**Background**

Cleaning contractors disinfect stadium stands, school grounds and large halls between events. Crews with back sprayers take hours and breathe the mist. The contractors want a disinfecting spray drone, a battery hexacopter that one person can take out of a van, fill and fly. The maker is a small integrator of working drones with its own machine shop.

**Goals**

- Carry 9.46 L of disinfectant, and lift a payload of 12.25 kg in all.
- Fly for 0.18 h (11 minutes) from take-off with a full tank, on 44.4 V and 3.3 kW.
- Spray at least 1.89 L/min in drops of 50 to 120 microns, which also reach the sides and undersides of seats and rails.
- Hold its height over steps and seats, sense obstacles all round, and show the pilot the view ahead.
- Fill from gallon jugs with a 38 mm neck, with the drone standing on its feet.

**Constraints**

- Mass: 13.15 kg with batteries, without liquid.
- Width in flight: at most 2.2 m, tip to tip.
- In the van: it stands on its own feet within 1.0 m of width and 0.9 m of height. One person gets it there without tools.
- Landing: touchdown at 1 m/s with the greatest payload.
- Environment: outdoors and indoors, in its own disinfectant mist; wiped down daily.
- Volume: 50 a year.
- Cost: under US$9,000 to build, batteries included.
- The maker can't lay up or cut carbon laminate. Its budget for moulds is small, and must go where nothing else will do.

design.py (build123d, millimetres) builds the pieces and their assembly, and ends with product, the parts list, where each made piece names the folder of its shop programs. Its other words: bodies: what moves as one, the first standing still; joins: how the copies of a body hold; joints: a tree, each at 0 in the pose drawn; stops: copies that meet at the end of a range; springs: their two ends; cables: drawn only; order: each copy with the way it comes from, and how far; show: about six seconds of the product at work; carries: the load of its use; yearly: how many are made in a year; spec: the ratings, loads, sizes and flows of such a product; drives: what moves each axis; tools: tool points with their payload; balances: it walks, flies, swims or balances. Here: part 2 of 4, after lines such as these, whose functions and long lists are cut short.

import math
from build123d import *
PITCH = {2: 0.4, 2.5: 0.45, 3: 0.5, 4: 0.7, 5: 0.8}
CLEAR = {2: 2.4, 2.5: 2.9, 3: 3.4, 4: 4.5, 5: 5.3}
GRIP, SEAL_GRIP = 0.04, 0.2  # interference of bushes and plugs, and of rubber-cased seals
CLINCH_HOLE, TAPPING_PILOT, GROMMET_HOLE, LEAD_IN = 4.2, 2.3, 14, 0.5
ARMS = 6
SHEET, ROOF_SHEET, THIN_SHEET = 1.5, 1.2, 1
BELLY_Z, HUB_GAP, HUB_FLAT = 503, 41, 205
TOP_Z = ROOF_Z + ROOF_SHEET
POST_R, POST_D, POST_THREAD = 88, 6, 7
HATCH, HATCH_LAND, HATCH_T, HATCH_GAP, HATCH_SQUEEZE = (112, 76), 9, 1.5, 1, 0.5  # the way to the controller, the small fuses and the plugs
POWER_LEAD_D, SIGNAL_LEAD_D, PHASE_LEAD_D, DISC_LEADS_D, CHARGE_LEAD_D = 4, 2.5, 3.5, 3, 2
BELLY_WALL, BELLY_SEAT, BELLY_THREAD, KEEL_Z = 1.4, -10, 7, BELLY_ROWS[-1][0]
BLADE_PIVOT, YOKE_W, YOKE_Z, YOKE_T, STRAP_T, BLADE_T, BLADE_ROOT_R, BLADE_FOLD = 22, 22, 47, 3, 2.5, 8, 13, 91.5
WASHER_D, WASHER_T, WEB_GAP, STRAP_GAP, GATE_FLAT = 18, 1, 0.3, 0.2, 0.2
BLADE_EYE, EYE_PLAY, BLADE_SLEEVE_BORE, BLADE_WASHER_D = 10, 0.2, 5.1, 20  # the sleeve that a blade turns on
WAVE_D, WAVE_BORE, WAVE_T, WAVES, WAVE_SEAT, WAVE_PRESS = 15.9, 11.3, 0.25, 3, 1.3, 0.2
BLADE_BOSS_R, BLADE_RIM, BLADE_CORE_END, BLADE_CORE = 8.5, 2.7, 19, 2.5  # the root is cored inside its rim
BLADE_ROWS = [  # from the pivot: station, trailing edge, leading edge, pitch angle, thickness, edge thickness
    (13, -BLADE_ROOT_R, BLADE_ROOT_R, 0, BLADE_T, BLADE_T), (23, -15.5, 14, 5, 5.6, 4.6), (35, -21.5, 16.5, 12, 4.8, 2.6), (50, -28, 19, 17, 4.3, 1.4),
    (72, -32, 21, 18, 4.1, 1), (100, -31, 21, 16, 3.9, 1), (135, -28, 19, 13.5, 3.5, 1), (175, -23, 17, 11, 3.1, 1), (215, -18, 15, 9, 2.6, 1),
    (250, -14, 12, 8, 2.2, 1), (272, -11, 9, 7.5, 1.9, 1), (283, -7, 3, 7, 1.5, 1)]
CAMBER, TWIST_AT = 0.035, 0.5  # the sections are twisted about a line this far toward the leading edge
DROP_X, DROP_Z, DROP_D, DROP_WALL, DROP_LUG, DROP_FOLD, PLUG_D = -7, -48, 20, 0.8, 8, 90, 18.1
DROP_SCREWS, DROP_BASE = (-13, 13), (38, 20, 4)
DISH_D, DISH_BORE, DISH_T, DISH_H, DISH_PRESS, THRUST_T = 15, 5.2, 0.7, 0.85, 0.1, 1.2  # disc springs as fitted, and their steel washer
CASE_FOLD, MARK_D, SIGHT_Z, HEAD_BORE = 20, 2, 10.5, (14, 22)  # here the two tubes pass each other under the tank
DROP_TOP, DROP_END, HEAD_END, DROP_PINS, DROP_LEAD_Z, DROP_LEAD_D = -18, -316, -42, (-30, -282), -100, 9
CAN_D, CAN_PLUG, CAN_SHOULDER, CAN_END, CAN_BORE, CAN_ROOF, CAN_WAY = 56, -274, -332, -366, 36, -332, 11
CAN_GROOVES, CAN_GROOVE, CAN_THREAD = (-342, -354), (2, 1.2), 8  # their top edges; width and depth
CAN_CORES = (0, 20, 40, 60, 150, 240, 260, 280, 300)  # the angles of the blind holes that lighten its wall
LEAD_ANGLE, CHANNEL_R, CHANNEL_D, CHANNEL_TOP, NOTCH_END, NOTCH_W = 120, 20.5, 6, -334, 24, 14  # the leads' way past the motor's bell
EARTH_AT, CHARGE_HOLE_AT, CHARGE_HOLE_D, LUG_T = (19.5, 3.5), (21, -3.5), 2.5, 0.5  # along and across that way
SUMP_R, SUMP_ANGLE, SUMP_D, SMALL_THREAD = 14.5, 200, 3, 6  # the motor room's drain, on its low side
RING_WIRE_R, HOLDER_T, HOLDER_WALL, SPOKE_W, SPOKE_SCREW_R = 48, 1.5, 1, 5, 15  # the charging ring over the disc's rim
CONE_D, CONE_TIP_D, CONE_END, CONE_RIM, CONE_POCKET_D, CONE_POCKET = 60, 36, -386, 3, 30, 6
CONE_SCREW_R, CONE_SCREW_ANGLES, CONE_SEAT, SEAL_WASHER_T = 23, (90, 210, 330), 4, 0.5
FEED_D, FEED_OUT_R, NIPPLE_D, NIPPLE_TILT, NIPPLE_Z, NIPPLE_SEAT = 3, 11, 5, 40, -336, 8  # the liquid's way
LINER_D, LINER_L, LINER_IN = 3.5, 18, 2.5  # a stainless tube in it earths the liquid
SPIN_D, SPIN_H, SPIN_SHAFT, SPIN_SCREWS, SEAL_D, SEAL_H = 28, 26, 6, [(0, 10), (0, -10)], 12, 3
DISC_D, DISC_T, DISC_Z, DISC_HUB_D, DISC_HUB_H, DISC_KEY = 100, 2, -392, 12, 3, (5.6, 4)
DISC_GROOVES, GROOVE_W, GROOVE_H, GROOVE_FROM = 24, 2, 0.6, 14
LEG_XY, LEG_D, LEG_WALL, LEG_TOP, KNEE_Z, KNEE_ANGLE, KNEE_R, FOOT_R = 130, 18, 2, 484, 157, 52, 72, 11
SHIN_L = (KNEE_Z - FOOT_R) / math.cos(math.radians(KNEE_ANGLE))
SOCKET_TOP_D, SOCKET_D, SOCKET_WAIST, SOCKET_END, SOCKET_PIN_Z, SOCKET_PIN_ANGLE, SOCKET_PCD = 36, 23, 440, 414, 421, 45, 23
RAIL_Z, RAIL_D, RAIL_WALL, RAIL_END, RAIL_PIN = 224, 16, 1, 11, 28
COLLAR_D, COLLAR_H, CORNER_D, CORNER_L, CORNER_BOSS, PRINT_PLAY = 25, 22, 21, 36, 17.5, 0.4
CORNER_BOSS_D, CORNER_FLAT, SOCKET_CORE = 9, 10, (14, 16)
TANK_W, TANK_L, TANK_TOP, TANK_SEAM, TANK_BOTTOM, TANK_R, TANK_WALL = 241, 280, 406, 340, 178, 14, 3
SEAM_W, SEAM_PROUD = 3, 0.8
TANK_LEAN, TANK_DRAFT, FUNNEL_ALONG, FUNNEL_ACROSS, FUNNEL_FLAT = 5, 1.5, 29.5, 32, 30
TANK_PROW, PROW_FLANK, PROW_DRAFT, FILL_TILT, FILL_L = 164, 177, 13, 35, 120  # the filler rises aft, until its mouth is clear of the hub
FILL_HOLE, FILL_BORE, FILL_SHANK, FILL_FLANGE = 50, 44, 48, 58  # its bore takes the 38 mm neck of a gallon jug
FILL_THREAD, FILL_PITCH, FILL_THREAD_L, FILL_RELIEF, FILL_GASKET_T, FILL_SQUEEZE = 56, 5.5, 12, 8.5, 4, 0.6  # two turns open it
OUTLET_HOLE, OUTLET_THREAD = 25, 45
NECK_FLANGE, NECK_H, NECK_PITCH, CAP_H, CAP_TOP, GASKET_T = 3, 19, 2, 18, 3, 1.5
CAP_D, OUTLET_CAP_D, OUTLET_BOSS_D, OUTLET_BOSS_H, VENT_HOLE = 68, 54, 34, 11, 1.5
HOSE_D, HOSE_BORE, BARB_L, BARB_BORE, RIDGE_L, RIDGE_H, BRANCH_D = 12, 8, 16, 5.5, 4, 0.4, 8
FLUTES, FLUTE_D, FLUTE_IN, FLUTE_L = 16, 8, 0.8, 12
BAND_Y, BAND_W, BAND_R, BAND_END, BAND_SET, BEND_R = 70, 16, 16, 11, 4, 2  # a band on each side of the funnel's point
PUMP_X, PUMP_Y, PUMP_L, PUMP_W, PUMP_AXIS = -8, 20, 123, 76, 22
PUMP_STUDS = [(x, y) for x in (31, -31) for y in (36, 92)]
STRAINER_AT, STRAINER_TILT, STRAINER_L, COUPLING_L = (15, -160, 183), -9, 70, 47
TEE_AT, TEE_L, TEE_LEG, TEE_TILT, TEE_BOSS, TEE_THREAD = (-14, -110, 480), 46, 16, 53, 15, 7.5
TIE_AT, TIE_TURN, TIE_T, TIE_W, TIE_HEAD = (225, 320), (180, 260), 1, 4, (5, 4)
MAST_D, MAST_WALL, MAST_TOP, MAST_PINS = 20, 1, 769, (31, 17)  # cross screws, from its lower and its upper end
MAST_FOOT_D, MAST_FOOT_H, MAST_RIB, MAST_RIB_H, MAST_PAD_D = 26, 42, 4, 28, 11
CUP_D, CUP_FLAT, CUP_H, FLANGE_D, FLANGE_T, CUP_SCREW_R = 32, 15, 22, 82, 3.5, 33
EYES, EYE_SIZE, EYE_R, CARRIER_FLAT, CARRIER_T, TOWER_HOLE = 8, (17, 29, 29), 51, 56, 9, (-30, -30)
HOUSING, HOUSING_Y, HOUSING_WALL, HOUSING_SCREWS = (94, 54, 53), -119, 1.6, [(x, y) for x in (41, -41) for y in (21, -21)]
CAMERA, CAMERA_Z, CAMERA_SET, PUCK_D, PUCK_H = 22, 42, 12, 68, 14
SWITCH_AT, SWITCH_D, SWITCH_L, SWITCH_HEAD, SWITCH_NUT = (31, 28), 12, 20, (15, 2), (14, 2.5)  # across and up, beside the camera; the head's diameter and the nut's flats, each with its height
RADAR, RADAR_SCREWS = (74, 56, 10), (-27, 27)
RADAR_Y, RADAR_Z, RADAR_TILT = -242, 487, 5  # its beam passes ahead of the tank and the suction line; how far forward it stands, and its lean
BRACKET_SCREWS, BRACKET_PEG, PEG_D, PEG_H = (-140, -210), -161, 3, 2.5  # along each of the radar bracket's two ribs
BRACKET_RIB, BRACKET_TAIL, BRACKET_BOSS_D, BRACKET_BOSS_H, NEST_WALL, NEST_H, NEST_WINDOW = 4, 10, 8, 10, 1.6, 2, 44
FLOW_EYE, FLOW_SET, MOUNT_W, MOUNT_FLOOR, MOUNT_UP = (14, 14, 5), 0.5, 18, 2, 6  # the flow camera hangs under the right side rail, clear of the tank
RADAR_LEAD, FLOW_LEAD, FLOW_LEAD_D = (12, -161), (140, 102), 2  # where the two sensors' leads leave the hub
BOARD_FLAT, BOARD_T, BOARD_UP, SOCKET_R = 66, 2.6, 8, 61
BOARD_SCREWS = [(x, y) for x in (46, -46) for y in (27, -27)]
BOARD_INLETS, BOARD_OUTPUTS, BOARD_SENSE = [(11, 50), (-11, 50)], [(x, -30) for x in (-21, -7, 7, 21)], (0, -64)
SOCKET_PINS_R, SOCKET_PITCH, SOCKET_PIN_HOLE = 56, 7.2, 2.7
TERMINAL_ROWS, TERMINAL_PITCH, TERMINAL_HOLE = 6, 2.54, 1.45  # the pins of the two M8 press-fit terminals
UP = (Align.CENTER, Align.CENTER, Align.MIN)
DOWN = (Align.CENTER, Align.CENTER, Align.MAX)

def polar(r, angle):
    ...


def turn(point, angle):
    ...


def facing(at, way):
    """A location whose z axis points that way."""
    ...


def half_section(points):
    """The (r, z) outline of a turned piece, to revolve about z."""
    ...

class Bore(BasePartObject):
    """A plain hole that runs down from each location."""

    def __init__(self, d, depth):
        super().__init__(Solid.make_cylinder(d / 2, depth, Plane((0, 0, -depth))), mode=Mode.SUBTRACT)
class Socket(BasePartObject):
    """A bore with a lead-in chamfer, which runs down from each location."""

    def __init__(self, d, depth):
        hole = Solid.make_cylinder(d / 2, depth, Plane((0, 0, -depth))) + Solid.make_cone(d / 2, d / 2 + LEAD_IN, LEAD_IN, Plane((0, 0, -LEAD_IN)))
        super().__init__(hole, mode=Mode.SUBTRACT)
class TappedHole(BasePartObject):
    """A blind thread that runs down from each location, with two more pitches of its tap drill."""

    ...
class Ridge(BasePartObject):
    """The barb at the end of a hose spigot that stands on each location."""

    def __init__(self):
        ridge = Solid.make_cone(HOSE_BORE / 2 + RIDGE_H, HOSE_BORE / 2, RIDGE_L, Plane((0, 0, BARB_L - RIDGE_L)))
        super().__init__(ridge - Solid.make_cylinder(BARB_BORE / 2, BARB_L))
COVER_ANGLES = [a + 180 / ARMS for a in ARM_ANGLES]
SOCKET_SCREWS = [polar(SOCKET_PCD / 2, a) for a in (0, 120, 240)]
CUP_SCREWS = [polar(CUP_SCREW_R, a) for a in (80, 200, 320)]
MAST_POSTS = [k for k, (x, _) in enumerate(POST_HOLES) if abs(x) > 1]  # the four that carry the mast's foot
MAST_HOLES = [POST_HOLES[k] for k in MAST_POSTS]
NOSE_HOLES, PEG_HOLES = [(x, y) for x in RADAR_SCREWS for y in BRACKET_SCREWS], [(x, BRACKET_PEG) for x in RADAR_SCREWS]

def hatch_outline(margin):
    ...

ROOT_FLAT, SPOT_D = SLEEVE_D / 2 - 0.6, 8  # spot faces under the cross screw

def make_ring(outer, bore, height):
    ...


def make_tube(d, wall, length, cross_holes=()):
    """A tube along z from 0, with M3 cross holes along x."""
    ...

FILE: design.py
def make_wave_spring(outer, bore, height):
    def strip(angle):
        with BuildSketch(Plane.XZ.rotated((0, 0, angle))) as section:
            with Locations((bore / 2, (height - WAVE_T) * (1 + math.cos(math.radians(WAVES * angle))) / 2)):
                Rectangle((outer - bore) / 2, WAVE_T, align=Align.MIN)
        return section.sketch

    with BuildPart() as spring:
        for half in range(2 * WAVES):
            loft([strip(180 / WAVES * (half + k / 6)) for k in range(7)])
    return spring.part


def camber_line(row, hand):
    """Four control points (y, z) of a blade's mean line, from its trailing to its leading edge."""
    _, trail, lead, angle, _, edge = row
    bow = 4 / 3 * CAMBER * (lead - trail) * (BLADE_T - edge) / (BLADE_T - 1)
    ys = [trail + (lead - trail) * f for f in (0, 0.4, 0.8, 1)]
    return [(hand * y, (y - TWIST_AT * lead) * math.tan(math.radians(angle)) + lift) for y, lift in zip(ys, (0, bow, bow, 0))]


def blade_section(row, hand):
    x, *_, thick, edge = row
    swell = 4 / 3 * (thick - edge)
    halves = [edge / 2, (edge + 0.8 * swell) / 2, (edge + 1.2 * swell) / 2, edge / 2]
    top, bottom = ([(y, z + side * h) for (y, z), h in zip(camber_line(row, hand), halves)] for side in (1, -1))
    with BuildSketch(Plane.YZ.offset(x)) as section:
        with BuildLine():
            Bezier(*top)
            Line(top[-1], bottom[-1])
            Bezier(*bottom[::-1])
            Line(bottom[0], top[0])
        make_face()
    return section.sketch


def blade_recess():
    inside = BLADE_ROOT_R - BLADE_RIM
    with BuildSketch() as recess:
        Circle(inside)
        Rectangle(BLADE_CORE_END, 2 * inside, align=(Align.MIN, Align.CENTER))
        fillet(recess.vertices().group_by(Axis.X)[-1], 5)
    return recess.sketch


# At 5,700 rpm a blade pulls 2 kN: 30 MPa on its sleeve, 19 MPa across the eye, and under 60 MPa at its edge. Blades are weighed, and paired within 0.1 g
def make_blade(hand):
    with BuildPart() as blade:
        with BuildSketch():
            Circle(BLADE_ROOT_R)
            Rectangle(BLADE_ROWS[0][0], 2 * BLADE_ROOT_R, align=(Align.MIN, Align.CENTER))
            Circle(BLADE_EYE / 2, mode=Mode.SUBTRACT)
            with Locations((GATE_FLAT - BLADE_ROOT_R, 0)):  # where the gate is cut off
                Rectangle(1, BLADE_ROOT_R, align=(Align.MAX, Align.CENTER), mode=Mode.SUBTRACT)
        extrude(amount=BLADE_T / 2, both=True)
        loft([blade_section(row, hand) for row in BLADE_ROWS])
        extrude(Plane.XY.offset(BLADE_T / 2) * blade_recess(), -WAVE_SEAT, mode=Mode.SUBTRACT)  # the wave spring's seat
        with BuildSketch(Plane.XY.offset(BLADE_CORE - BLADE_T / 2)):
            add(blade_recess())
            Circle(BLADE_BOSS_R, mode=Mode.SUBTRACT)
        extrude(amount=-BLADE_T / 2, mode=Mode.SUBTRACT)
    return blade.part


def make_blade_ccw():
    return make_blade(1)


def make_blade_cw():
    return make_blade(-1)


# ---------------------------------------------------------------- drop tube and atomizer

DROP_R, BRACKET_TOP = DROP_D / 2, KEEL_Z - DROP_Z
MARK_AT = polar(DROP_R - 0.1, 90 - CASE_FOLD)
KNUCKLE_X = WASHER_T / 2 + DROP_LUG
DISH_X = KNUCKLE_X + WASHER_T + THRUST_T + DISH_H  # where the two disc springs meet
DROP_LEAD_Y = 2  # the disc motor's leads pass the grommet on one side, and the charging lead on the other


def make_drop_bracket():  # a rule joint: the square corner stops the tube hanging, the flat side stops it folded
    with BuildPart() as bracket:
        with BuildSketch(Plane.YZ.offset(-WASHER_T / 2)) as lug:
            with Locations((0, BRACKET_TOP)):
                Rectangle(DROP_D, BRACKET_TOP + DROP_R, align=(Align.CENTER, Align.MAX))
            fillet(lug.vertices().group_by(Axis.Y)[0].sort_by(Axis.X)[-1], DROP_R)
            Circle(5 / 2, mode=Mode.SUBTRACT)  # M5
            with Locations((0, SIGHT_Z)):  # the head's notch shows in this hole at the angle for the case
                Circle(MARK_D / 2, mode=Mode.SUBTRACT)
        extrude(amount=-DROP_LUG)
        with Locations((0, 0, BRACKET_TOP)):
            Box(*DROP_BASE, align=DOWN)
        with Locations(*[(x, 0, BRACKET_TOP) for x in DROP_SCREWS]):
            Bore(CLEAR[4], DROP_BASE[2])
    return bracket.part


def make_drop_head():
    with BuildPart() as head:
        revolve(half_section([(0, HEAD_END), (PLUG_D / 2 - 0.5, HEAD_END), (PLUG_D / 2, HEAD_END + 0.5), (PLUG_D / 2, DROP_TOP),
                              (DROP_R, DROP_TOP), (DROP_R, DROP_R), (0, DROP_R)]), Axis.Z)
        with BuildSketch(Plane.YZ):
            Circle(DROP_R - 0.1)
            Rectangle(DROP_D + 2, -2 * HEAD_END, align=(Align.CENTER, Align.MAX))
            Circle(CLEAR[5] / 2, mode=Mode.SUBTRACT)
            with Locations(MARK_AT):
                Circle(MARK_D / 2, mode=Mode.SUBTRACT)
        extrude(amount=DROP_D, both=True, mode=Mode.INTERSECT)
        with Locations((WASHER_T / 2 - DROP_R, 0, -DROP_R), (KNUCKLE_X + DROP_R, 0, -DROP_R)):
            Box(DROP_D, 2 * DROP_D, 2 * DROP_D, align=UP, mode=Mode.SUBTRACT)
        with Locations(facing((0, 0, HEAD_END), (0, 0, -1))):
            Bore(*HEAD_BORE)
        with Locations(facing((DROP_D, 0, DROP_PINS[0]), (1, 0, 0))):
            Bore(CLEAR[3], 2 * DROP_D)
    return head.part


def make_disc_spring():  # DIN 2093; its outer rim stands on z = 0
    r, bore, top, land = DISH_D / 2, DISH_BORE / 2, DISH_H + DISH_PRESS, 0.4
    with BuildPart() as spring:
        revolve(half_section([(r, 0), (r, DISH_T), (bore + land, top), (bore, top), (bore, top - DISH_T), (r - land, 0)]), Axis.Z)
    return spring.part


def make_drop_tube():
    with BuildPart() as tube:
        add(make_tube(DROP_D, DROP_WALL, DROP_TOP - DROP_END, [z - DROP_END for z in DROP_PINS]))
        with Locations(facing((-DROP_D, 0, DROP_LEAD_Z - DROP_END), (-1, 0, 0))):
            Bore(DROP_LEAD_D, DROP_D)
    return tube.part


def make_tube_grommet():  # follows the drop tube's wall, and grips the leads
    with BuildPart() as grommet:
        add(make_ring(DROP_D + 2, DROP_D - 2 * DROP_WALL - 2, DROP_D).moved(Pos(0, 0, -DROP_R)))
        add(make_ring(DROP_D, DROP_D - 2 * DROP_WALL, DROP_D).moved(Pos(0, 0, -DROP_R)) - facing((0, 0, 0), (-1, 0, 0)) * Solid.make_cylinder(DROP_LEAD_D / 2, DROP_D),
            mode=Mode.SUBTRACT)
        with Locations(facing((-DROP_D, 0, 0), (-1, 0, 0))):
            Cylinder(DROP_LEAD_D / 2 + 1.2, DROP_D, align=DOWN, mode=Mode.INTERSECT)
        for side, d in ((-1, DISC_LEADS_D), (1, CHARGE_LEAD_D)):
            with Locations(facing((-DROP_D, side * DROP_LEAD_Y, 0), (-1, 0, 0))):
                Bore(d, DROP_D)
    return grommet.part


NIPPLE_WAY = Vector(-math.sin(math.radians(NIPPLE_TILT)), 0, math.cos(math.radians(NIPPLE_TILT)))
NIPPLE_FOOT = Vector(-CONE_SCREW_R + 2, 0, NIPPLE_Z)  # floor of the nipple's seat
FEED_R = CONE_SCREW_R
CONE_SCREWS = [polar(CONE_SCREW_R, a) for a in CONE_SCREW_ANGLES]
CORE_HOLES = [polar(CONE_SCREW_R, a) for a in CAN_CORES]
CONE_SPIGOT, ORING_SEAT = 3, (6.2, 0.8)
HOLDER_Z = CONE_END - HOLDER_T
RING_WIRE_Z = HOLDER_Z + HOLDER_WALL + CHARGE_LEAD_D / 2
SPOKE_ANGLES = [LEAD_ANGLE + a for a in (0, 120, 240)]
SPOKE_SCREWS = [polar(SPOKE_SCREW_R, a) for a in SPOKE_ANGLES]
CHANNEL, EARTH_SCREW, CHARGE_HOLE, SUMP = polar(CHANNEL_R, LEAD_ANGLE), turn(EARTH_AT, LEAD_ANGLE), turn(CHARGE_HOLE_AT, LEAD_ANGLE), polar(SUMP_R, SUMP_ANGLE)


def make_atomizer_can():
    r, (width, depth) = CAN_D / 2, CAN_GROOVE
    grooves = [p for z in CAN_GROOVES for p in ((r, z), (r - depth, z), (r - depth, z - width), (r, z - width))]
    with BuildPart() as can:
        revolve(half_section([(CAN_WAY / 2, CAN_PLUG), (PLUG_D / 2 - 0.5, CAN_PLUG), (PLUG_D / 2, CAN_PLUG - 0.5), (PLUG_D / 2, DROP_END),
                              (DROP_R + 1, DROP_END), (r, CAN_SHOULDER), *grooves, (r, CAN_END),
                              (CAN_BORE / 2 + LEAD_IN, CAN_END), (CAN_BORE / 2, CAN_END + LEAD_IN), (CAN_BORE / 2, CAN_ROOF), (CAN_WAY / 2, CAN_ROOF)]), Axis.Z)
        with Locations(facing((DROP_D, 0, DROP_PINS[1]), (1, 0, 0))):
            Bore(CLEAR[3], 2 * DROP_D)
        with Locations(*[facing((x, y, CAN_END), (0, 0, -1)) for x, y in CONE_SCREWS]):
            TappedHole(3, CAN_THREAD)
        with Locations(facing((-FEED_R, 0, CAN_END), (0, 0, -1))):
            Bore(FEED_D, NIPPLE_Z - CAN_END + 1)
            Bore(*ORING_SEAT)
        with Locations(facing(NIPPLE_FOOT + NIPPLE_WAY * 12, NIPPLE_WAY)):
            Bore(NIPPLE_D, 12 - 2 * PITCH[NIPPLE_D])
            Bore(NIPPLE_D - PITCH[NIPPLE_D], 12)
        with Locations(facing(NIPPLE_FOOT, -NIPPLE_WAY)):  # the drill's point
            Cone((NIPPLE_D - PITCH[NIPPLE_D]) / 2, 0, 1.25, align=UP, mode=Mode.SUBTRACT)
        with Locations(*[(x, y, CHANNEL_TOP) for x, y in (CHANNEL, *CORE_HOLES)]):  # the channel's narrow slit keeps the leads off the bell
            Bore(CHANNEL_D, CHANNEL_TOP - CAN_END)
    return can.part


def make_charging_ring():  # one turn of insulated wire
    with BuildPart() as ring:
        Torus(RING_WIRE_R, CHARGE_LEAD_D / 2)
    return ring.part


def make_ring_holder():  # the charging ring snaps into it, and lies just over the disc's rim, where the drops break off
    half, inner = CHARGE_LEAD_D / 2 + HOLDER_WALL, SPOKE_SCREW_R - SPOKE_W / 2 - 0.5
    with BuildPart() as holder:
        with BuildSketch(Plane.XZ):
            with Locations((RING_WIRE_R, HOLDER_Z)):
                Rectangle(2 * half + 0.1, half + 0.8, align=(Align.CENTER, Align.MIN))
            with Locations((RING_WIRE_R, RING_WIRE_Z)):
                Circle(CHARGE_LEAD_D / 2 + 0.05, mode=Mode.SUBTRACT)
        revolve(axis=Axis.Z)
        for angle in SPOKE_ANGLES:
            with BuildSketch(Plane.XZ.rotated((0, 0, angle))):
                with Locations((inner, HOLDER_Z)):
                    Rectangle(RING_WIRE_R - half + 0.5 - inner, HOLDER_T, align=Align.MIN)
            extrude(amount=SPOKE_W / 2, both=True)
            with BuildSketch(Plane.XZ.rotated((0, 0, angle))):  # a rib, clear of the cone's flank
                Polygon((CONE_TIP_D / 2 + 0.5, CONE_END), (RING_WIRE_R - half, CONE_END), (CONE_TIP_D / 2 + 3.5, CONE_END + 4), align=None)
            extrude(amount=HOLDER_T / 2, both=True)
        with Locations(*[(x, y, CONE_END) for x, y in SPOKE_SCREWS]):
            Bore(CLEAR[2.5], HOLDER_T)
    return holder.part


def make_earth_lug():
    with BuildPart() as lug:
        add(make_ring(5.5, 2.7, LUG_T))
        with Locations((0, -2.5, 0)):
            Box(2, 2, LUG_T, align=(Align.CENTER, Align.MAX, Align.MIN))
    return lug.part


SPIN_Z = CAN_END - CONE_POCKET
FEED_TOP, FEED_BOTTOM = Vector(-FEED_R, 0, CAN_END), Vector(-FEED_OUT_R, 0, CONE_END)
FEED_WAY = (FEED_TOP - FEED_BOTTOM).normalized()
SPIN_SEAT, SCREW_WELL = 6, 6.2


def lead_notch():
    """Where the motor's leads leave its base, from above."""
    with BuildSketch() as notch:
        with PolarLocations(NOTCH_END / 2, 1, start_angle=LEAD_ANGLE):
            RectangleRounded(NOTCH_END, NOTCH_W, 3)
    return notch.sketch


def make_atomizer_cone():
    spigot = CAN_BORE / 2 - 0.05
    with BuildPart() as cone:
        revolve(half_section([(SEAL_D / 2, CONE_END), (CONE_TIP_D / 2, CONE_END), (CONE_D / 2, CAN_END - CONE_RIM),
                              (CONE_D / 2, CAN_END), (spigot, CAN_END), (spigot, CAN_END + CONE_SPIGOT),
                              (CONE_POCKET_D / 2, CAN_END + CONE_SPIGOT), (CONE_POCKET_D / 2, SPIN_Z), (SPIN_SHAFT / 2 + 1, SPIN_Z),
                              (SPIN_SHAFT / 2 + 1, CONE_END + SEAL_H), (SEAL_D / 2, CONE_END + SEAL_H)]), Axis.Z)
        for spots, top, seat in ((CONE_SCREWS, CAN_END, CONE_SEAT), (SPIN_SCREWS, SPIN_Z, SPIN_SEAT)):
            with Locations(*[(x, y, top) for x, y in spots]):
                Bore(CLEAR[3], seat)
            with Locations(*[(x, y, top - seat) for x, y in spots]):
                Bore(SCREW_WELL, 20)
        with Locations(facing(FEED_TOP + FEED_WAY * 2, FEED_WAY)):
            Bore(LINER_D, 30)
        extrude(Plane.XY.offset(SPIN_Z) * lead_notch(), CONE_POCKET + CONE_SPIGOT, (0, 0, 1), mode=Mode.SUBTRACT)
        for spot, d in ((CHARGE_HOLE, CHARGE_HOLE_D), (SUMP, SUMP_D)):
            with Locations((*spot, CAN_END + CONE_SPIGOT)):
                Bore(d, CAN_END + CONE_SPIGOT - CONE_END)
        with Locations((*EARTH_SCREW, SPIN_Z), *[facing((x, y, CONE_END), (0, 0, -1)) for x, y in SPOKE_SCREWS]):
            TappedHole(2.5, SMALL_THREAD)
    return cone.part


def make_disc():
    with BuildPart() as disc:
        Cylinder(DISC_D / 2, DISC_T, align=UP)
        Cylinder(DISC_HUB_D / 2, DISC_T + DISC_HUB_H, align=UP)
        with BuildSketch(Plane.XY.offset(DISC_T)):  # radial grooves that split the film into drops
            with PolarLocations(GROOVE_FROM + DISC_D / 4, DISC_GROOVES):
                SlotCenterToCenter(DISC_D / 2, GROOVE_W)
        extrude(amount=-GROOVE_H, mode=Mode.SUBTRACT)
        with BuildSketch():
            SlotOverall(*DISC_KEY)
        extrude(amount=DISC_T + DISC_HUB_H, mode=Mode.SUBTRACT)
    return disc.part


def make_disc_motor():  # the fixed part of a 28 mm outrunner, face down
    with BuildPart() as motor:
        revolve(half_section([(SPIN_SHAFT / 2 + 0.02, 0), (SPIN_D / 2, 0), (SPIN_D / 2, 6), (6, 6), (6, 8), (11, 8),
                              (11, SPIN_H - 4), (SPIN_SHAFT / 2 + 0.02, SPIN_H - 4)]), Axis.Z)
        with Locations(*[facing((0, y, 0), (0, 0, -1)) for _, y in SPIN_SCREWS]):
            Bore(3, 5)
    return motor.part


SPIN_SHOULDER = DISC_Z + DISC_T + DISC_HUB_H - SPIN_Z
SPIN_TIP = DISC_Z + 0.3 - SPIN_Z


def make_disc_rotor():
    with BuildPart() as rotor:
        revolve(half_section([(0, SPIN_SHOULDER), (SPIN_SHAFT / 2, SPIN_SHOULDER), (SPIN_SHAFT / 2, SPIN_H - 3.9),
                              (4.5, SPIN_H - 3.9), (4.5, SPIN_H - 2), (11.4, SPIN_H - 2), (11.4, 7), (SPIN_D / 2, 7),
                              (SPIN_D / 2, SPIN_H - 2), (SPIN_D / 2 - 2, SPIN_H), (0, SPIN_H)]), Axis.Z)
        with BuildSketch(Plane.XY.offset(SPIN_SHOULDER)):
            SlotOverall(DISC_KEY[0] - 0.06, DISC_KEY[1] - 0.06)
        extrude(amount=SPIN_TIP - SPIN_SHOULDER)
        with Locations(facing((0, 0, SPIN_TIP), (0, 0, -1))):
            Bore(2.5, 7)
    return rotor.part


def make_nipple():
    with BuildPart() as nipple:
        revolve(half_section([(1.5, 3), (2.5, 3), (2.5, NIPPLE_SEAT + 1), (3.2, NIPPLE_SEAT + 1), (3.2, 13), (2.5, 13), (2.5, 20), (2.9, 20), (2.3, 25), (1.5, 25)]),
                Axis.Z)
    return nipple.part


def make_hose_tie(d, held=BRANCH_D):
    """A cable tie round a tube of that diameter, with an eye for the branch hose or a lead toward +x."""
    with BuildPart() as tie:
        with BuildSketch():
            Circle(d / 2 + TIE_T)
            with Locations((hose_offset(d, held), 0)):
                Circle(held / 2 + TIE_T + 0.2)
                Circle(held / 2 + 0.2, mode=Mode.SUBTRACT)
            with Locations((0, -d / 2)):
                Rectangle(*TIE_HEAD, align=(Align.CENTER, Align.MAX))
            Circle(d / 2, mode=Mode.SUBTRACT)
        extrude(amount=TIE_W / 2, both=True)
    return tie.part


def hose_offset(d, held=BRANCH_D):
    return (d + held) / 2 + TIE_T + 0.2


# ---------------------------------------------------------------- legs and cradle

KNEE_CUT = KNEE_R * math.tan(math.radians(KNEE_ANGLE / 2))
SHIN_WAY = Vector(math.sin(math.radians(KNEE_ANGLE)), 0, -math.cos(math.radians(KNEE_ANGLE)))
FOOT_AT = Vector(0, 0, KNEE_Z) + SHIN_WAY * SHIN_L
FOOT_SOLE, FOOT_GRIP = 2, 0.6  # the tube ends this far short of the foot's centre, and stretches it so much
SOCKET_PIN_WAY = Vector(*polar(1, SOCKET_PIN_ANGLE))


def make_leg():  # the corner's screw lies on the neutral axis; a touchdown at 1 m/s and 27 kg, feet skidding, bends it to 225 MPa
    with BuildPart() as leg:
        with BuildLine():
            FilletPolyline((0, 0, LEG_TOP), (0, 0, KNEE_Z), FOOT_AT - SHIN_WAY * FOOT_SOLE, radius=KNEE_R)
        with BuildSketch(Plane.XY.offset(LEG_TOP)):
            Circle(LEG_D / 2)
            Circle(LEG_D / 2 - LEG_WALL, mode=Mode.SUBTRACT)
        sweep()
        with Locations(facing((0, 0, SOCKET_PIN_Z), SOCKET_PIN_WAY), facing((0, 0, RAIL_Z), (0, 1, 0))):
            Cylinder(CLEAR[3] / 2, 2 * LEG_D, mode=Mode.SUBTRACT)
    return leg.part


def make_foot():
    with BuildPart() as foot:
        Sphere(FOOT_R)
        Cylinder(FOOT_R - 0.5, 14, align=DOWN)
        with Locations((0, 0, -FOOT_SOLE)):
            Bore(LEG_D - FOOT_GRIP, 20)
    return foot.part


def make_leg_socket():
    with BuildPart() as socket:
        revolve(half_section([(0, BELLY_Z), (SOCKET_TOP_D / 2, BELLY_Z), (SOCKET_D / 2, SOCKET_WAIST),
                              (SOCKET_D / 2, SOCKET_END), ((LEG_D + PRINT_PLAY) / 2 + 0.6, SOCKET_END),
                              ((LEG_D + PRINT_PLAY) / 2, SOCKET_END + 0.6), ((LEG_D + PRINT_PLAY) / 2, LEG_TOP), (0, LEG_TOP)]), Axis.Z)
        with Locations(*[(x, y, BELLY_Z) for x, y in SOCKET_SCREWS]):
            Bore(5, 8)
        with Locations((0, 0, BELLY_Z)):  # lightening
            Bore(*SOCKET_CORE)
        with Locations(facing((0, 0, SOCKET_PIN_Z), SOCKET_PIN_WAY)):
            Cylinder(CLEAR[3] / 2, 2 * SOCKET_D, mode=Mode.SUBTRACT)
    return socket.part


def make_rail_corner():  # x points away from the hub
    with BuildPart() as corner:
        Cylinder(COLLAR_D / 2, COLLAR_H)
        rails = [facing((0, 0, 0), polar(1, a)) for a in (135, 225)]
        with Locations(*rails):
            Cylinder(CORNER_D / 2, CORNER_L, align=UP)
        with Locations(facing((0, 0, 0), (0, 1, 0))):
            Cylinder(CORNER_BOSS_D / 2, 2 * CORNER_BOSS)
        Cylinder((LEG_D + PRINT_PLAY) / 2, COLLAR_H, mode=Mode.SUBTRACT)
        with Locations(*[rail * Pos(0, 0, CORNER_L) for rail in rails]):
            Socket(RAIL_D + PRINT_PLAY, CORNER_L - RAIL_END)
        with Locations(*[facing(polar(RAIL_PIN, a), polar(1, a + side)) * Pos(0, 0, CORNER_FLAT + 1) for a in (135, 225) for side in (90, -90)]):
            Bore(SPOT_D, 1)
            Bore(CLEAR[3], CORNER_FLAT)
        with Locations(*[facing((0, side * (CORNER_BOSS + 3), 0), (0, side, 0)) for side in (1, -1)]):
            Bore(SPOT_D, 3)
            Bore(CLEAR[3], CORNER_BOSS)
    return corner.part


RAIL_L = 2 * (LEG_XY - RAIL_END)
RAIL_HOLES = [RAIL_PIN - RAIL_END, RAIL_L - RAIL_PIN + RAIL_END]
SIDE_RAIL_HOLES = RAIL_HOLES + [RAIL_L / 2 + y for y in (-BAND_Y, 0, BAND_Y)]  # the middle one takes the flow camera's mount


def make_cross_rail():
    return make_tube(RAIL_D, RAIL_WALL, RAIL_L, RAIL_HOLES)


def make_side_rail():
    return make_tube(RAIL_D, RAIL_WALL, RAIL_L, SIDE_RAIL_HOLES)


# ---------------------------------------------------------------- tank and plumbing

PROW_AXIS = Vector(0, TANK_PROW - TANK_R, TANK_SEAM)  # of the rounded edge under the filler
FILL_WAY, PROW_WAY = (Vector(0, *polar(1, a)) for a in (FILL_TILT, -PROW_DRAFT))
FILL_RISE = (TANK_TOP - TANK_R - TANK_SEAM) / 2
FILL_AT = PROW_AXIS + FILL_WAY * TANK_R + Vector(0, -FILL_RISE * math.tan(math.radians(FILL_TILT)), FILL_RISE)  # the middle of its flat

def tank_body(inset=0):
    """The tank's outside, or its room with the wall as inset. The funnel lies on the two cross rails."""
    half_w, half_l, draft = TANK_W / 2, TANK_L / 2, math.tan(math.radians(TANK_DRAFT))
    along, across = math.tan(math.radians(FUNNEL_ALONG)), math.tan(math.radians(FUNNEL_ACROSS))
    seat_z = RAIL_Z + RAIL_D / 2 * math.hypot(1, along)
    facets = [((0, 0, TANK_TOP), (0, 0, 1)), ((0, 0, TANK_BOTTOM), (0, 0, -1)),
              ((0, -half_l, TANK_SEAM), (0, -1, math.tan(math.radians(TANK_LEAN)))), ((0, -half_l, TANK_SEAM), (0, -1, -draft)),
              *[(PROW_AXIS + normal * TANK_R, normal) for normal in (FILL_WAY, PROW_WAY)]]
    for s in (1, -1):
        facets += [((s * half_w, 0, TANK_SEAM), (s, 0, draft)), ((s * half_w, 0, TANK_SEAM), (s, 0, -draft)),
                   ((0, s * LEG_XY, seat_z), (0, s * along, -1)), ((s * FUNNEL_FLAT, 0, TANK_BOTTOM), (s * across, 0, -1)),
                   ((s * 82, -half_l + 6, TANK_TOP), (s, -1, 0.9))]  # the clipped front shoulders
        facets += [((*polar(PROW_FLANK, 90 - s * 30), TANK_SEAM), (*polar(1, 90 - s * 30), t * draft)) for t in (1, -1)]  # room for the folded rear arms
        facets += [((s * 77, t * LEG_XY, seat_z), (s * 0.32, t * along, -1)) for t in (1, -1)]  # room for the cradle's corners
    with BuildPart() as body:
        with Locations((0, 0, TANK_SEAM)):
            Box(400, 400, 400)
        for point, normal in facets:
            split(bisect_by=Plane(Vector(point) - Vector(normal).normalized() * TANK_R, z_dir=normal), keep=Keep.BOTTOM)
        offset(amount=TANK_R - inset, kind=Kind.ARC)
    return body.part


def tank_skin():
    with BuildPart() as skin:
        add(tank_body())
        with Locations(facing((0, SEAM_W / 2 - SEAM_PROUD - TANK_L / 2, TANK_SEAM), (1, 0, 0))):  # the bead along the mould's parting
            Cylinder(SEAM_W / 2, TANK_W - 2 * TANK_R - 4)
    return skin.part


def make_tank():
    with BuildPart() as tank:
        add(tank_skin())
        add(tank_body(TANK_WALL), mode=Mode.SUBTRACT)
        with Locations(facing(FILL_AT, FILL_WAY)):
            Bore(FILL_HOLE, 2 * TANK_WALL)
        with Locations(facing((0, 0, TANK_BOTTOM), (0, 0, -1))):
            Bore(OUTLET_HOLE, 2 * TANK_WALL)
    return tank.part


WELD_PLAY = 0.3
OUTLET_BORE, OUTLET_FLANGE, OUTLET_SHANK, OUTLET_START = OUTLET_HOLE - 4, OUTLET_THREAD + 5, OUTLET_THREAD - 3, NECK_FLANGE + 4


def neck_foot(hole, bore, flange):
    """The (r, z) outline of the spigot and the flange by which a neck is spin-welded into the tank."""
    spigot = (hole - WELD_PLAY) / 2
    return [(bore / 2, -TANK_WALL), (spigot, -TANK_WALL), (spigot, 0), (flange / 2, 0), (flange / 2, NECK_FLANGE)]


def make_fill_neck():  # M56; the air caught above its foot stops the level short of the brim, and the liquid then shows in it
    r, shank, start = FILL_THREAD / 2, FILL_SHANK / 2, FILL_L - FILL_THREAD_L
    with BuildPart() as neck:
        revolve(half_section([*neck_foot(FILL_HOLE, FILL_BORE, FILL_FLANGE), (shank, NECK_FLANGE), (shank, start), (r, start),
                              (r, FILL_L - 2), (r - 2, FILL_L), (FILL_BORE / 2, FILL_L)]), Axis.Z)
    return neck.part


def make_outlet_neck():  # M45 x 2
    r = OUTLET_THREAD / 2
    with BuildPart() as neck:
        revolve(half_section([*neck_foot(OUTLET_HOLE, OUTLET_BORE, OUTLET_FLANGE), (OUTLET_SHANK / 2, NECK_FLANGE), (OUTLET_SHANK / 2, OUTLET_START),
                              (r, OUTLET_START), (r, NECK_H - 1.3), (r - 1.3, NECK_H), (OUTLET_BORE / 2, NECK_H)]), Axis.Z)
    return neck.part


CAP_ROOF, CAP_RELIEF, SQUEEZE = NECK_H + GASKET_T, 4, 0.3
CAP_RIM = CAP_ROOF + CAP_TOP - CAP_H
BARB_Z = CAP_ROOF + CAP_TOP + OUTLET_BOSS_H


def cap_inside(thread, relief):
    r = thread / 2
    return [(r + 0.3, CAP_ROOF), (r + 0.3, CAP_ROOF - relief), (r, CAP_ROOF - relief), (r, CAP_RIM)]


def flutes(d):
    """The fingers' grip on a cap of that diameter."""
    with BuildSketch(Plane.XY.offset(CAP_ROOF + CAP_TOP - FLUTE_L)) as grip:
        with PolarLocations((d + FLUTE_D) / 2 - FLUTE_IN, FLUTES):
            Circle(FLUTE_D / 2)
    return grip.sketch


def make_fill_cap():  # with a vent
    top = CAP_ROOF + CAP_TOP
    with BuildPart() as cap:
        revolve(half_section([(VENT_HOLE / 2, CAP_ROOF), *cap_inside(FILL_THREAD, FILL_RELIEF), (CAP_D / 2, CAP_RIM),
                              (CAP_D / 2, top - 1.5), (CAP_D / 2 - 1.5, top), (VENT_HOLE / 2, top)]), Axis.Z)
        extrude(flutes(CAP_D), CAP_H, mode=Mode.SUBTRACT)
    return cap.part


def make_outlet_cap():  # its spigot takes 8 mm bore hose
    top, r = CAP_ROOF + CAP_TOP, OUTLET_CAP_D / 2
    with BuildPart() as cap:
        revolve(half_section([(BARB_BORE / 2, CAP_ROOF), *cap_inside(OUTLET_THREAD, CAP_RELIEF), (r, CAP_RIM), (r, top - 1.5), (r - 1.5, top),
                              (OUTLET_BOSS_D / 2, top + 3), (OUTLET_BOSS_D / 2, BARB_Z - 3), (OUTLET_BOSS_D / 2 - 3, BARB_Z),
                              (HOSE_BORE / 2, BARB_Z), (HOSE_BORE / 2, BARB_Z + BARB_L), (BARB_BORE / 2, BARB_Z + BARB_L)]), Axis.Z)
        with Locations((0, 0, BARB_Z)):
            Ridge()
        extrude(flutes(OUTLET_CAP_D), CAP_H, mode=Mode.SUBTRACT)
    return cap.part


def make_gasket(bore, thread, thickness):  # drawn at its free thickness
    return make_ring(thread - 2.4, bore, thickness)


def make_outlet_clip():  # its worm's housing lies toward -x
    with BuildPart() as clip:
        add(make_ring(HOSE_D + 1.6, HOSE_D, 6))
        with Locations(facing((-HOSE_D / 2 - 3.2, 0, 3), (0, -1, 0))):
            Cylinder(2.8, 9)
            with Locations((0, 0, 4.5)):
                Cylinder(3, 3, align=UP)
    return clip.part


BAND_X, BAND_TOP = LEG_XY - RAIL_D / 2, TANK_TOP + THIN_SHEET
BAND_STUDS = [(PUMP_X + x, PUMP_Y - BAND_Y + y) for x, y in PUMP_STUDS]


def band_shelf():
    """The shelf that carries the pump, from above."""
    (_, front), (_, back) = BAND_STUDS[:2]
    with BuildSketch() as shelf:
        with Locations((PUMP_X, (front + back) / 2)):
            RectangleRounded(PUMP_W, back - front + 16, 6)
    return shelf.sketch


def make_front_band():  # holds the tank down on its rails, and follows its round shoulders
    with BuildPart() as band:
        with BuildSketch(Plane.XZ):
            for inset, mode in ((0, Mode.ADD), (THIN_SHEET, Mode.SUBTRACT)):
                with Locations((0, BAND_TOP - inset)):
                    RectangleRounded(2 * (BAND_X - inset), 400, BAND_R + THIN_SHEET - inset, align=(Align.CENTER, Align.MAX), mode=mode)
            with Locations((0, RAIL_Z - BAND_END)):
                Rectangle(400, 400, align=(Align.CENTER, Align.MAX), mode=Mode.SUBTRACT)
        extrude(amount=BAND_W / 2, both=True)
        with BuildSketch(Plane.YZ):  # slots, so that the band can be pressed down on any tank
            with Locations((0, RAIL_Z)):
                SlotCenterToCenter(BAND_SET, CLEAR[3], rotation=90)
        extrude(amount=LEG_XY, both=True, mode=Mode.SUBTRACT)
    return band.part


def make_tank_band():  # the rear band carries the pump too
    with BuildPart() as band:
        add(make_front_band())
        with BuildSketch(Plane.XY.offset(TANK_TOP)):
            add(band_shelf())
        extrude(amount=THIN_SHEET)
        with Locations(*[(x, y, BAND_TOP) for x, y in BAND_STUDS]):
            Bore(3, THIN_SHEET)
    return band.part


PUMP_FOOT = 3
PUMP_INLET = facing((-11, 7, 47.5), (0, -0.64, 0.77))  # roots of the two spigots
PUMP_OUTLET = facing((6, 0, 27), (0, -1, 0))
PUMP_SHAFT = facing((0, 0, PUMP_AXIS), (0, 1, 0))


def make_pump():  # y runs from the head to the motor's end
    with BuildPart() as pump:
        with BuildSketch(Plane.XZ) as head:
            Polygon((-27, 0), (27, 0), (27, 26), (14, 43), (-14, 43), (-27, 26), align=None)
            fillet([v for v in head.vertices() if v.Y > 1], 6)
        extrude(amount=-30)
        with Locations(PUMP_SHAFT):
            Cylinder(PUMP_AXIS - 1, PUMP_L, align=UP)
        with BuildSketch():
            with Locations(*{(0, y) for _, y in PUMP_STUDS}):
                RectangleRounded(PUMP_W, 14, 5)
            with Locations(*PUMP_STUDS):
                Circle(CLEAR[3] / 2, mode=Mode.SUBTRACT)
        extrude(amount=PUMP_FOOT)
        with Locations(PUMP_INLET, PUMP_OUTLET):
            Cylinder(HOSE_D / 2, 13, align=DOWN)
            Cylinder(HOSE_BORE / 2, BARB_L, align=UP)
            Ridge()
        with Locations(PUMP_SHAFT * Pos(0, 0, 24)):  # the pumping chamber, the eccentric's room and the rotor's room
            Bore(34, 17)
        with Locations(PUMP_SHAFT * Pos(0, 0, PUMP_L - 4)):
            Bore(6.04, PUMP_L - 34)
        for end, d, depth in ((46, 26, 16), (PUMP_L - 14, 32, 52)):
            with Locations(PUMP_SHAFT * Pos(0, 0, end)):
                Bore(d, depth)
        with Locations(PUMP_INLET * Pos(0, 0, BARB_L), PUMP_OUTLET * Pos(0, 0, BARB_L)):
            Bore(BARB_BORE, BARB_L + 19)
    return pump.part


def make_pump_rotor():  # along the pump's shaft
    with BuildPart() as rotor:
        with Locations((0, 0, 32)):
            Cylinder(3, PUMP_L - 37, align=UP)
        with Locations((0, 0, PUMP_L - 65.9)):
            Cylinder(15.5, 51.8, align=UP)
        with Locations((1.5, 0, 34)):
            Cylinder(9.5, 7, align=UP)
    return rotor.part


def make_strainer():
    with BuildPart() as strainer:
        revolve(half_section([(BARB_BORE / 2, -BARB_L), (HOSE_BORE / 2, -BARB_L), (HOSE_BORE / 2, 0), (8.5, 0), (9.5, 3), (9.5, 32), (10.2, 32),
                              (10.2, 40), (9.5, 40), (9.5, STRAINER_L), (5 + GRIP / 2, STRAINER_L), (5 + GRIP / 2, STRAINER_L + 10),
                              (BARB_BORE / 2, STRAINER_L + 10), (BARB_BORE / 2, STRAINER_L - 4), (7.5, STRAINER_L - 4), (7.5, 5), (BARB_BORE / 2, 5)]), Axis.Z)
        with Locations(facing((0, 0, 0), (0, 0, -1))):
            Ridge()
    return strainer.part


def make_coupling():
    with BuildPart() as coupling:
        revolve(half_section([(5, 0), (9.5, 0), (9.5, 9), (7.5, 10), (7.5, 14), (9.5, 15), (9.5, 19), (8, 20), (8, 28),
                              (12, 30), (12, COUPLING_L - 3), (9, COUPLING_L), (HOSE_BORE / 2, COUPLING_L),
                              (HOSE_BORE / 2, COUPLING_L + BARB_L), (BARB_BORE / 2, COUPLING_L + BARB_L), (BARB_BORE / 2, 10), (5, 10)]), Axis.Z)
        with Locations((0, 0, COUPLING_L)):
            Ridge()
    return coupling.part


TEE_PORT = Rot(180 + TEE_TILT, 0, 0) * Pos(0, 0, TEE_LEG)


def make_tee():  # push-in ends for 8 mm tube
    with BuildPart() as tee:
        ends = [facing((s * TEE_L / 2, 0, 0), (s, 0, 0)) for s in (1, -1)]
        with Locations(*ends):
            Cylinder(5.5, TEE_L / 2, align=DOWN)
            Cylinder(7, 12, align=DOWN)
        with Locations(TEE_PORT):
            Cylinder(6, TEE_LEG, align=DOWN)
            Cylinder(HOSE_BORE / 2, BARB_L, align=UP)
            Ridge()
        Cylinder(4, TEE_BOSS, align=UP)
        with Locations(*ends):
            Bore(BARB_BORE, TEE_L / 2)
            Bore(BRANCH_D + 0.2, 10)
        with Locations(TEE_PORT * Pos(0, 0, BARB_L)):
            Bore(BARB_BORE, BARB_L + TEE_LEG)
        with Locations((0, 0, TEE_BOSS)):
            Bore(3, TEE_THREAD)
    return tee.part


def make_hose(start, through, end):
    """A hose from one spigot's root to another's: straight over both spigots, and a spline between."""
    (a, way_a), (b, way_b) = ((p.position, p.z_axis.direction) for p in (start, end))
    free_a, free_b = a + way_a * (BARB_L + 1), b + way_b * (BARB_L + 1)
    with BuildPart() as hose:
        with BuildLine():
            Line(a, free_a)
            Spline(free_a, *through, free_b, tangents=(way_a, -way_b), tangent_scalars=(1, 1))
            Line(free_b, b)
        with BuildSketch(Plane(a, z_dir=way_a)):
            Circle(HOSE_D / 2)
            Circle(HOSE_BORE / 2, mode=Mode.SUBTRACT)
        sweep()
    return hose.part


# ---------------------------------------------------------------- mast and sensors

MAST_SEAT, MAST_FLAT = 4, MAST_FOOT_D / 2 - 0.6
MAST_L = MAST_TOP - TOP_Z - MAST_SEAT
MAST_BOLT_HOLES = [MAST_PINS[0], MAST_L - MAST_PINS[1]]


def make_mast():
    return make_tube(MAST_D, MAST_WALL, MAST_L, MAST_BOLT_HOLES)


def make_mast_foot():  # its plate is the roof's hatch, and four ribs lead a knock on the tower into the hub's posts
    with BuildPart() as foot:
        Cylinder(MAST_FOOT_D / 2, MAST_FOOT_H, align=UP)
        for k in MAST_POSTS:
            with BuildSketch(Plane.XZ.rotated((0, 0, COVER_ANGLES[k]))):
                Polygon((0, 0), (POST_R, 0), (POST_R, MAST_SEAT), (POST_R - 4, MAST_SEAT), (POST_R - 4, 2 * MAST_SEAT), (MAST_FOOT_D / 2, MAST_RIB_H), (0, MAST_RIB_H),
                        align=None)
            extrude(amount=MAST_RIB / 2, both=True)
        extrude(hatch_outline(HATCH_LAND), HATCH_GAP + HATCH_T)
        Box(2 * POST_R, 2 * POST_R, HATCH_GAP, align=UP, mode=Mode.SUBTRACT)  # room for the seal
        with Locations(*MAST_HOLES):
            Cylinder(MAST_PAD_D / 2, MAST_SEAT, align=UP)
        with Locations((0, 0, MAST_FOOT_H)):
            Socket(MAST_D + PRINT_PLAY, MAST_FOOT_H - MAST_SEAT)
        with Locations(*[(x, y, MAST_SEAT) for x, y in MAST_HOLES]):
            Bore(CLEAR[3], MAST_SEAT)
        with Locations(*[facing((side * (MAST_FLAT + 1), 0, MAST_SEAT + MAST_PINS[0]), (side, 0, 0)) for side in (1, -1)]):
            Bore(SPOT_D, 1)
            Bore(CLEAR[3], MAST_FLAT)
    return foot.part


def make_mast_cup():  # z = 0 is the mast's top
    with BuildPart() as cup:
        Cylinder(FLANGE_D / 2, FLANGE_T, align=UP)
        Cylinder(CUP_D / 2, CUP_H, align=DOWN)
        fillet(cup.edges().filter_by(GeomType.CIRCLE).group_by(Axis.Z)[1].sort_by(SortBy.RADIUS)[0], 4)
        with Locations(facing((0, 0, -CUP_H), (0, 0, -1))):
            Socket(MAST_D + PRINT_PLAY, CUP_H)
        with Locations(*[(x, y, FLANGE_T) for x, y in CUP_SCREWS]):
            Bore(CLEAR[3], FLANGE_T)
        with Locations((*TOWER_HOLE, FLANGE_T)):
            Bore(10, FLANGE_T)
        with Locations(*[facing((side * (CUP_FLAT + 1.5), 0, -MAST_PINS[1]), (side, 0, 0)) for side in (1, -1)]):
            Bore(SPOT_D, 1.5)
            Bore(CLEAR[3], CUP_FLAT)
    return cup.part


CARRIER_SKIN = 2


def make_sensor_carrier():
    with BuildPart() as carrier:
        with BuildSketch():
            RegularPolygon(CARRIER_FLAT, EYES, major_radius=False, rotation=180 / EYES)
        extrude(amount=CARRIER_T)
        with BuildSketch(Plane.XY.offset(CARRIER_SKIN)):  # lightened between the seats
            RegularPolygon(CARRIER_FLAT - CARRIER_SKIN, EYES, major_radius=False, rotation=180 / EYES)
            with PolarLocations(EYE_R, EYES):
                Rectangle(14, 9, mode=Mode.SUBTRACT)
            with Locations(*CUP_SCREWS):
                Circle(4, mode=Mode.SUBTRACT)
        extrude(amount=CARRIER_T, mode=Mode.SUBTRACT)
        with BuildSketch(Plane.XY.offset(CARRIER_SKIN)):  # the posts between the eyes
            with PolarLocations(CARRIER_FLAT - 1, EYES, start_angle=180 / EYES):
                RectangleRounded(7, 9, 2)
        extrude(amount=CARRIER_T - CARRIER_SKIN + EYE_SIZE[2] - 1)
        with Locations((0, 0, CARRIER_T)):
            with PolarLocations(EYE_R, EYES):
                Bore(CLEAR[2], CARRIER_T)
            with Locations(*CUP_SCREWS):
                Bore(TAPPING_PILOT, CARRIER_T)
            with Locations(TOWER_HOLE):
                Bore(10, CARRIER_T)
            with PolarLocations(EYE_R - 4, EYES, start_angle=180 / EYES):  # vents between the seats
                Bore(6, CARRIER_T)
        with Locations(*[Rot(0, 0, 360 / EYES * k) * facing((CARRIER_FLAT, y, (CARRIER_T + CARRIER_SKIN) / 2), (1, 0, 0)) for k in range(EYES) for y in (10, -10)]):
            Bore(4, CARRIER_SKIN)
    return carrier.part


def make_range_eye():  # looks toward +x
    depth, width, height = EYE_SIZE
    with BuildPart() as eye:
        Box(depth, width, height, align=UP)
        chamfer(eye.edges().filter_by(Axis.X), 3)
        with Locations(facing((depth / 2 + 1, 0, height / 2), (1, 0, 0))), GridLocations(height - 5, width - 5, 2, 2):  # the bosses of its case's screws
            Cylinder(2.4, depth, align=DOWN)
            Bore(2.6, 1)
        with Locations(*[facing((depth / 2, y, z), (1, 0, 0)) for y, z in ((-5, 19), (6, 9))]):
            Cylinder(6.5, 2, align=UP)
            with Locations((0, 0, 2)):
                Bore(10, 1.5)
        with Locations(facing((0, 0, 0), (0, 0, -1))):
            Bore(2, 6)
    return eye.part


SWITCH_SEAT = facing((SWITCH_AT[0], -HOUSING[1] / 2, SWITCH_AT[1]), (0, -1, 0))  # in the housing's frame


def make_camera_housing():
    width, depth, height = HOUSING
    front = -depth / 2
    with BuildPart() as housing:
        Box(*HOUSING, align=UP)
        fillet(housing.edges().filter_by(Axis.Z), 4)
        with Locations((0, front, height)):  # the camera's niche
            Box(CAMERA + 10, 2 * CAMERA_SET, 2 * CAMERA + 26, mode=Mode.SUBTRACT)
        with BuildSketch():
            RectangleRounded(width - 2 * HOUSING_WALL, depth - 2 * HOUSING_WALL, 2.5)
            with Locations((0, front)):
                Rectangle(CAMERA + 10 + 2 * HOUSING_WALL, 2 * (CAMERA_SET + HOUSING_WALL), mode=Mode.SUBTRACT)
        extrude(amount=height - HOUSING_WALL, mode=Mode.SUBTRACT)
        with Locations((0, front + HOUSING_WALL, 0)):
            Box(CAMERA + 16, CAMERA_SET + 1, height - CAMERA - 13 - HOUSING_WALL, align=(Align.CENTER, Align.MIN, Align.MIN), mode=Mode.SUBTRACT)
        with Locations(*HOUSING_SCREWS):
            Box(9, 9, 11, align=UP)
            Cylinder(TAPPING_PILOT / 2, 11, align=UP, mode=Mode.SUBTRACT)
        with Locations(facing((0, front + CAMERA_SET, CAMERA_Z), (0, -1, 0)), (0, 14, height), facing((-22, depth / 2, height - 22), (0, 1, 0))):  # the leads' holes
            Bore(7, 2 * HOUSING_WALL)
        with Locations(SWITCH_SEAT):
            Bore(SWITCH_D + 0.2, 2 * HOUSING_WALL)
    return housing.part


def make_safety_switch():  # z = 0 is the housing's face
    head_d, head_h = SWITCH_HEAD
    with BuildPart() as switch:
        Cylinder(head_d / 2, head_h, align=UP)
        Cylinder(SWITCH_D / 2, SWITCH_L, align=DOWN)
        Cylinder(4, 2 * head_h, align=UP)  # the button, not yet pressed
    return switch.part


def make_switch_nut():
    with BuildPart() as nut:
        with BuildSketch():
            RegularPolygon(SWITCH_NUT[0] / 2, 6, major_radius=False)
            Circle(SWITCH_D / 2, mode=Mode.SUBTRACT)
        extrude(amount=SWITCH_NUT[1])
    return nut.part


def make_camera():  # looks toward +z
    with BuildPart() as camera:
        Box(CAMERA, CAMERA, 9, align=UP)
        chamfer(camera.edges().filter_by(Axis.Z), 2)
        Cylinder(8, 18, align=UP)
        fillet(camera.edges().filter_by(GeomType.CIRCLE).sort_by(Axis.Z)[-1], 4)
    return camera.part


def make_puck():
    with BuildPart() as puck:
        Cylinder(PUCK_D / 2, PUCK_H, align=UP)
        rims = puck.edges().filter_by(GeomType.CIRCLE).sort_by(Axis.Z)
        fillet(rims[-1], 6)
        chamfer(puck.edges().filter_by(GeomType.CIRCLE).sort_by(Axis.Z)[0], 2)
    return puck.part


def radar_outline(margin):
    with BuildSketch() as outline:
        RectangleRounded(RADAR[0] + 2 * margin, RADAR[1] + 2 * margin, 12 + margin)
    return outline.sketch


def make_radar():
    with BuildPart() as radar:
        extrude(radar_outline(0), -RADAR[2])
        with BuildSketch(Plane.XY.offset(-RADAR[2])):
            with Locations((0, -8)):
                RectangleRounded(36, 34, 7)
        extrude(amount=-9)
        fillet(radar.edges().group_by(Axis.Z)[0], 3)
        with Locations(*[(x, 0, 0) for x in RADAR_SCREWS]):
            Bore(3, 6.5)
    return radar.part


RADAR_SEAT = Pos(0, RADAR_Y, RADAR_Z) * Rot(-RADAR_TILT, 0, 0)


def make_radar_bracket():  # two ribs carry the radar's nest out from under the nose; it is open between them for the hub's drains and the lead
    (back, front), span, boss, play = BRACKET_SCREWS, RADAR_SCREWS[1], BRACKET_BOSS_D / 2, PRINT_PLAY / 2
    heel, toe, brow = ((RADAR_SEAT * Pos(0, y, z)).position for y, z in ((RADAR[1] / 2, 0), (0, 0), (boss - 1, BRACKET_BOSS_H)))
    with BuildPart() as bracket:
        with BuildSketch(*[Plane.YZ.offset(x) for x in RADAR_SCREWS]):
            Polygon((back, BELLY_Z), (front - boss, BELLY_Z), (brow.Y, brow.Z), (toe.Y, toe.Z), (heel.Y, heel.Z), (back, BELLY_Z - BRACKET_TAIL), align=None)
        extrude(amount=BRACKET_RIB / 2, both=True)
        with Locations((0, back, BELLY_Z)):
            Box(2 * span, NEST_WALL, BRACKET_TAIL, align=DOWN)
        with Locations(*[(x, y, BELLY_Z) for x, y in NOSE_HOLES]):
            Cylinder(boss, BRACKET_TAIL, align=DOWN)
        with BuildSketch(Plane(RADAR_SEAT)):
            add(radar_outline(play + NEST_WALL))
            with Locations((0, -NEST_WINDOW / 2)):
                Rectangle(NEST_WINDOW, RADAR[1], align=(Align.CENTER, Align.MIN), mode=Mode.SUBTRACT)
        extrude(amount=NEST_H, both=True)
        loft([RADAR_SEAT * Pos(0, 0, z) * radar_outline(play + lead) for z, lead in ((0, 0), (LEAD_IN - NEST_H, 0), (-NEST_H, LEAD_IN))], ruled=True, mode=Mode.SUBTRACT)
        with Locations(*[RADAR_SEAT * Pos(x, 0, BRACKET_BOSS_H) for x in RADAR_SCREWS]):
            Cylinder(boss, BRACKET_BOSS_H, align=DOWN)
            Bore(CLEAR[3], BRACKET_BOSS_H)
        with Locations(*[(x, y, BELLY_Z) for x, y in NOSE_HOLES]):
            Bore(TAPPING_PILOT, BRACKET_TAIL - 1)
        with Locations(*[(x, y, BELLY_Z) for x, y in PEG_HOLES]):
            Cylinder(PEG_D / 2, PEG_H, align=UP)
        chamfer(bracket.edges().group_by(Axis.Z)[-1], LEAD_IN)
    return bracket.part


FLOW_SEAT = -(RAIL_D + PRINT_PLAY) / 2 - MOUNT_FLOOR


def make_flow_mount():  # a fork on the side rail, which runs along y; the camera lies in its pocket, with its lens behind the rim
    slot, pocket, sole = RAIL_D + PRINT_PLAY, FLOW_EYE[0] + PRINT_PLAY, FLOW_SEAT - FLOW_EYE[2] - FLOW_SET
    with BuildPart() as mount:
        with BuildSketch(Plane.XZ):
            with Locations((0, sole)):
                Rectangle(2 * CORNER_FLAT, MOUNT_UP - sole, align=(Align.CENTER, Align.MIN))
            with Locations((0, MOUNT_UP)):
                SlotCenterToCenter(2 * MOUNT_UP, slot, rotation=90, mode=Mode.SUBTRACT)
        extrude(amount=MOUNT_W / 2, both=True)
        with BuildSketch(Plane.XY.offset(FLOW_SEAT)):
            RectangleRounded(pocket, pocket, 3)
        extrude(amount=sole - FLOW_SEAT, mode=Mode.SUBTRACT)
        chamfer([*mount.faces().sort_by(Axis.Z)[0].inner_wires()[0].edges(), *mount.edges().filter_by(Axis.Y).group_by(Axis.Z)[-1].sort_by(Axis.X)[1:3]], LEAD_IN)
        with Locations((0, 0, FLOW_SEAT)):  # the lead's way out, at both ends so that the fork fits either way round
            Box(2 * FLOW_LEAD_D, MOUNT_W, FLOW_SEAT - sole, align=DOWN, mode=Mode.SUBTRACT)
        with Locations(facing((CORNER_FLAT, 0, 0), (1, 0, 0))):
            Bore(CLEAR[3], 2 * CORNER_FLAT)
    return mount.part


def make_case(length, width, height, corner=3):
    """A bought unit's plain case, standing on z = 0."""
    with BuildPart() as case:
        with BuildSketch():
            RectangleRounded(length, width, corner)
        extrude(amount=height)
    return case.part


def make_module(length, width, height):
    """An electronic unit with a row of sockets in each end."""
    with BuildPart() as module:
        add(make_case(length, width, height))
        chamfer(module.edges().group_by(Axis.Z)[-1], 1)
        with Locations(*[(s * length / 2, 0, height / 2) for s in (1, -1)]):
            Box(4, width - 8, 5, mode=Mode.SUBTRACT)
    return module.part


# ---------------------------------------------------------------- supply

def make_board():
    with BuildPart() as board:
        with BuildSketch():
            RegularPolygon(BOARD_FLAT, ARMS, major_radius=False, rotation=180 / ARMS)
            with Locations(*BOARD_SCREWS):
                Circle(1.6, mode=Mode.SUBTRACT)
            with PolarLocations(SOCKET_PINS_R, ARMS), GridLocations(0, SOCKET_PITCH, 1, 2):
                Circle(SOCKET_PIN_HOLE / 2, mode=Mode.SUBTRACT)
            with Locations(*BOARD_INLETS), GridLocations(TERMINAL_PITCH, TERMINAL_PITCH, TERMINAL_ROWS, TERMINAL_ROWS):
                Circle(TERMINAL_HOLE / 2, mode=Mode.SUBTRACT)
        extrude(amount=BOARD_T)
    return board.part


def make_motor_socket():  # XT60, its mouth toward +x
    with BuildPart() as socket:
        Box(10, 15.5, 8.4, align=UP)
        with Locations((9, 0, 4.2)):
            Box(8, 13.4 + GRIP, 6.2 + GRIP)
    return socket.part


def make_motor_plug():
    with BuildPart() as plug:
        with Locations((13, 0, 4.3)):
            Box(16, 15.5, 8.2)
        with Locations((9, 0, 4.2)):
            Box(8, 13.4, 6.2, mode=Mode.SUBTRACT)
    return plug.part
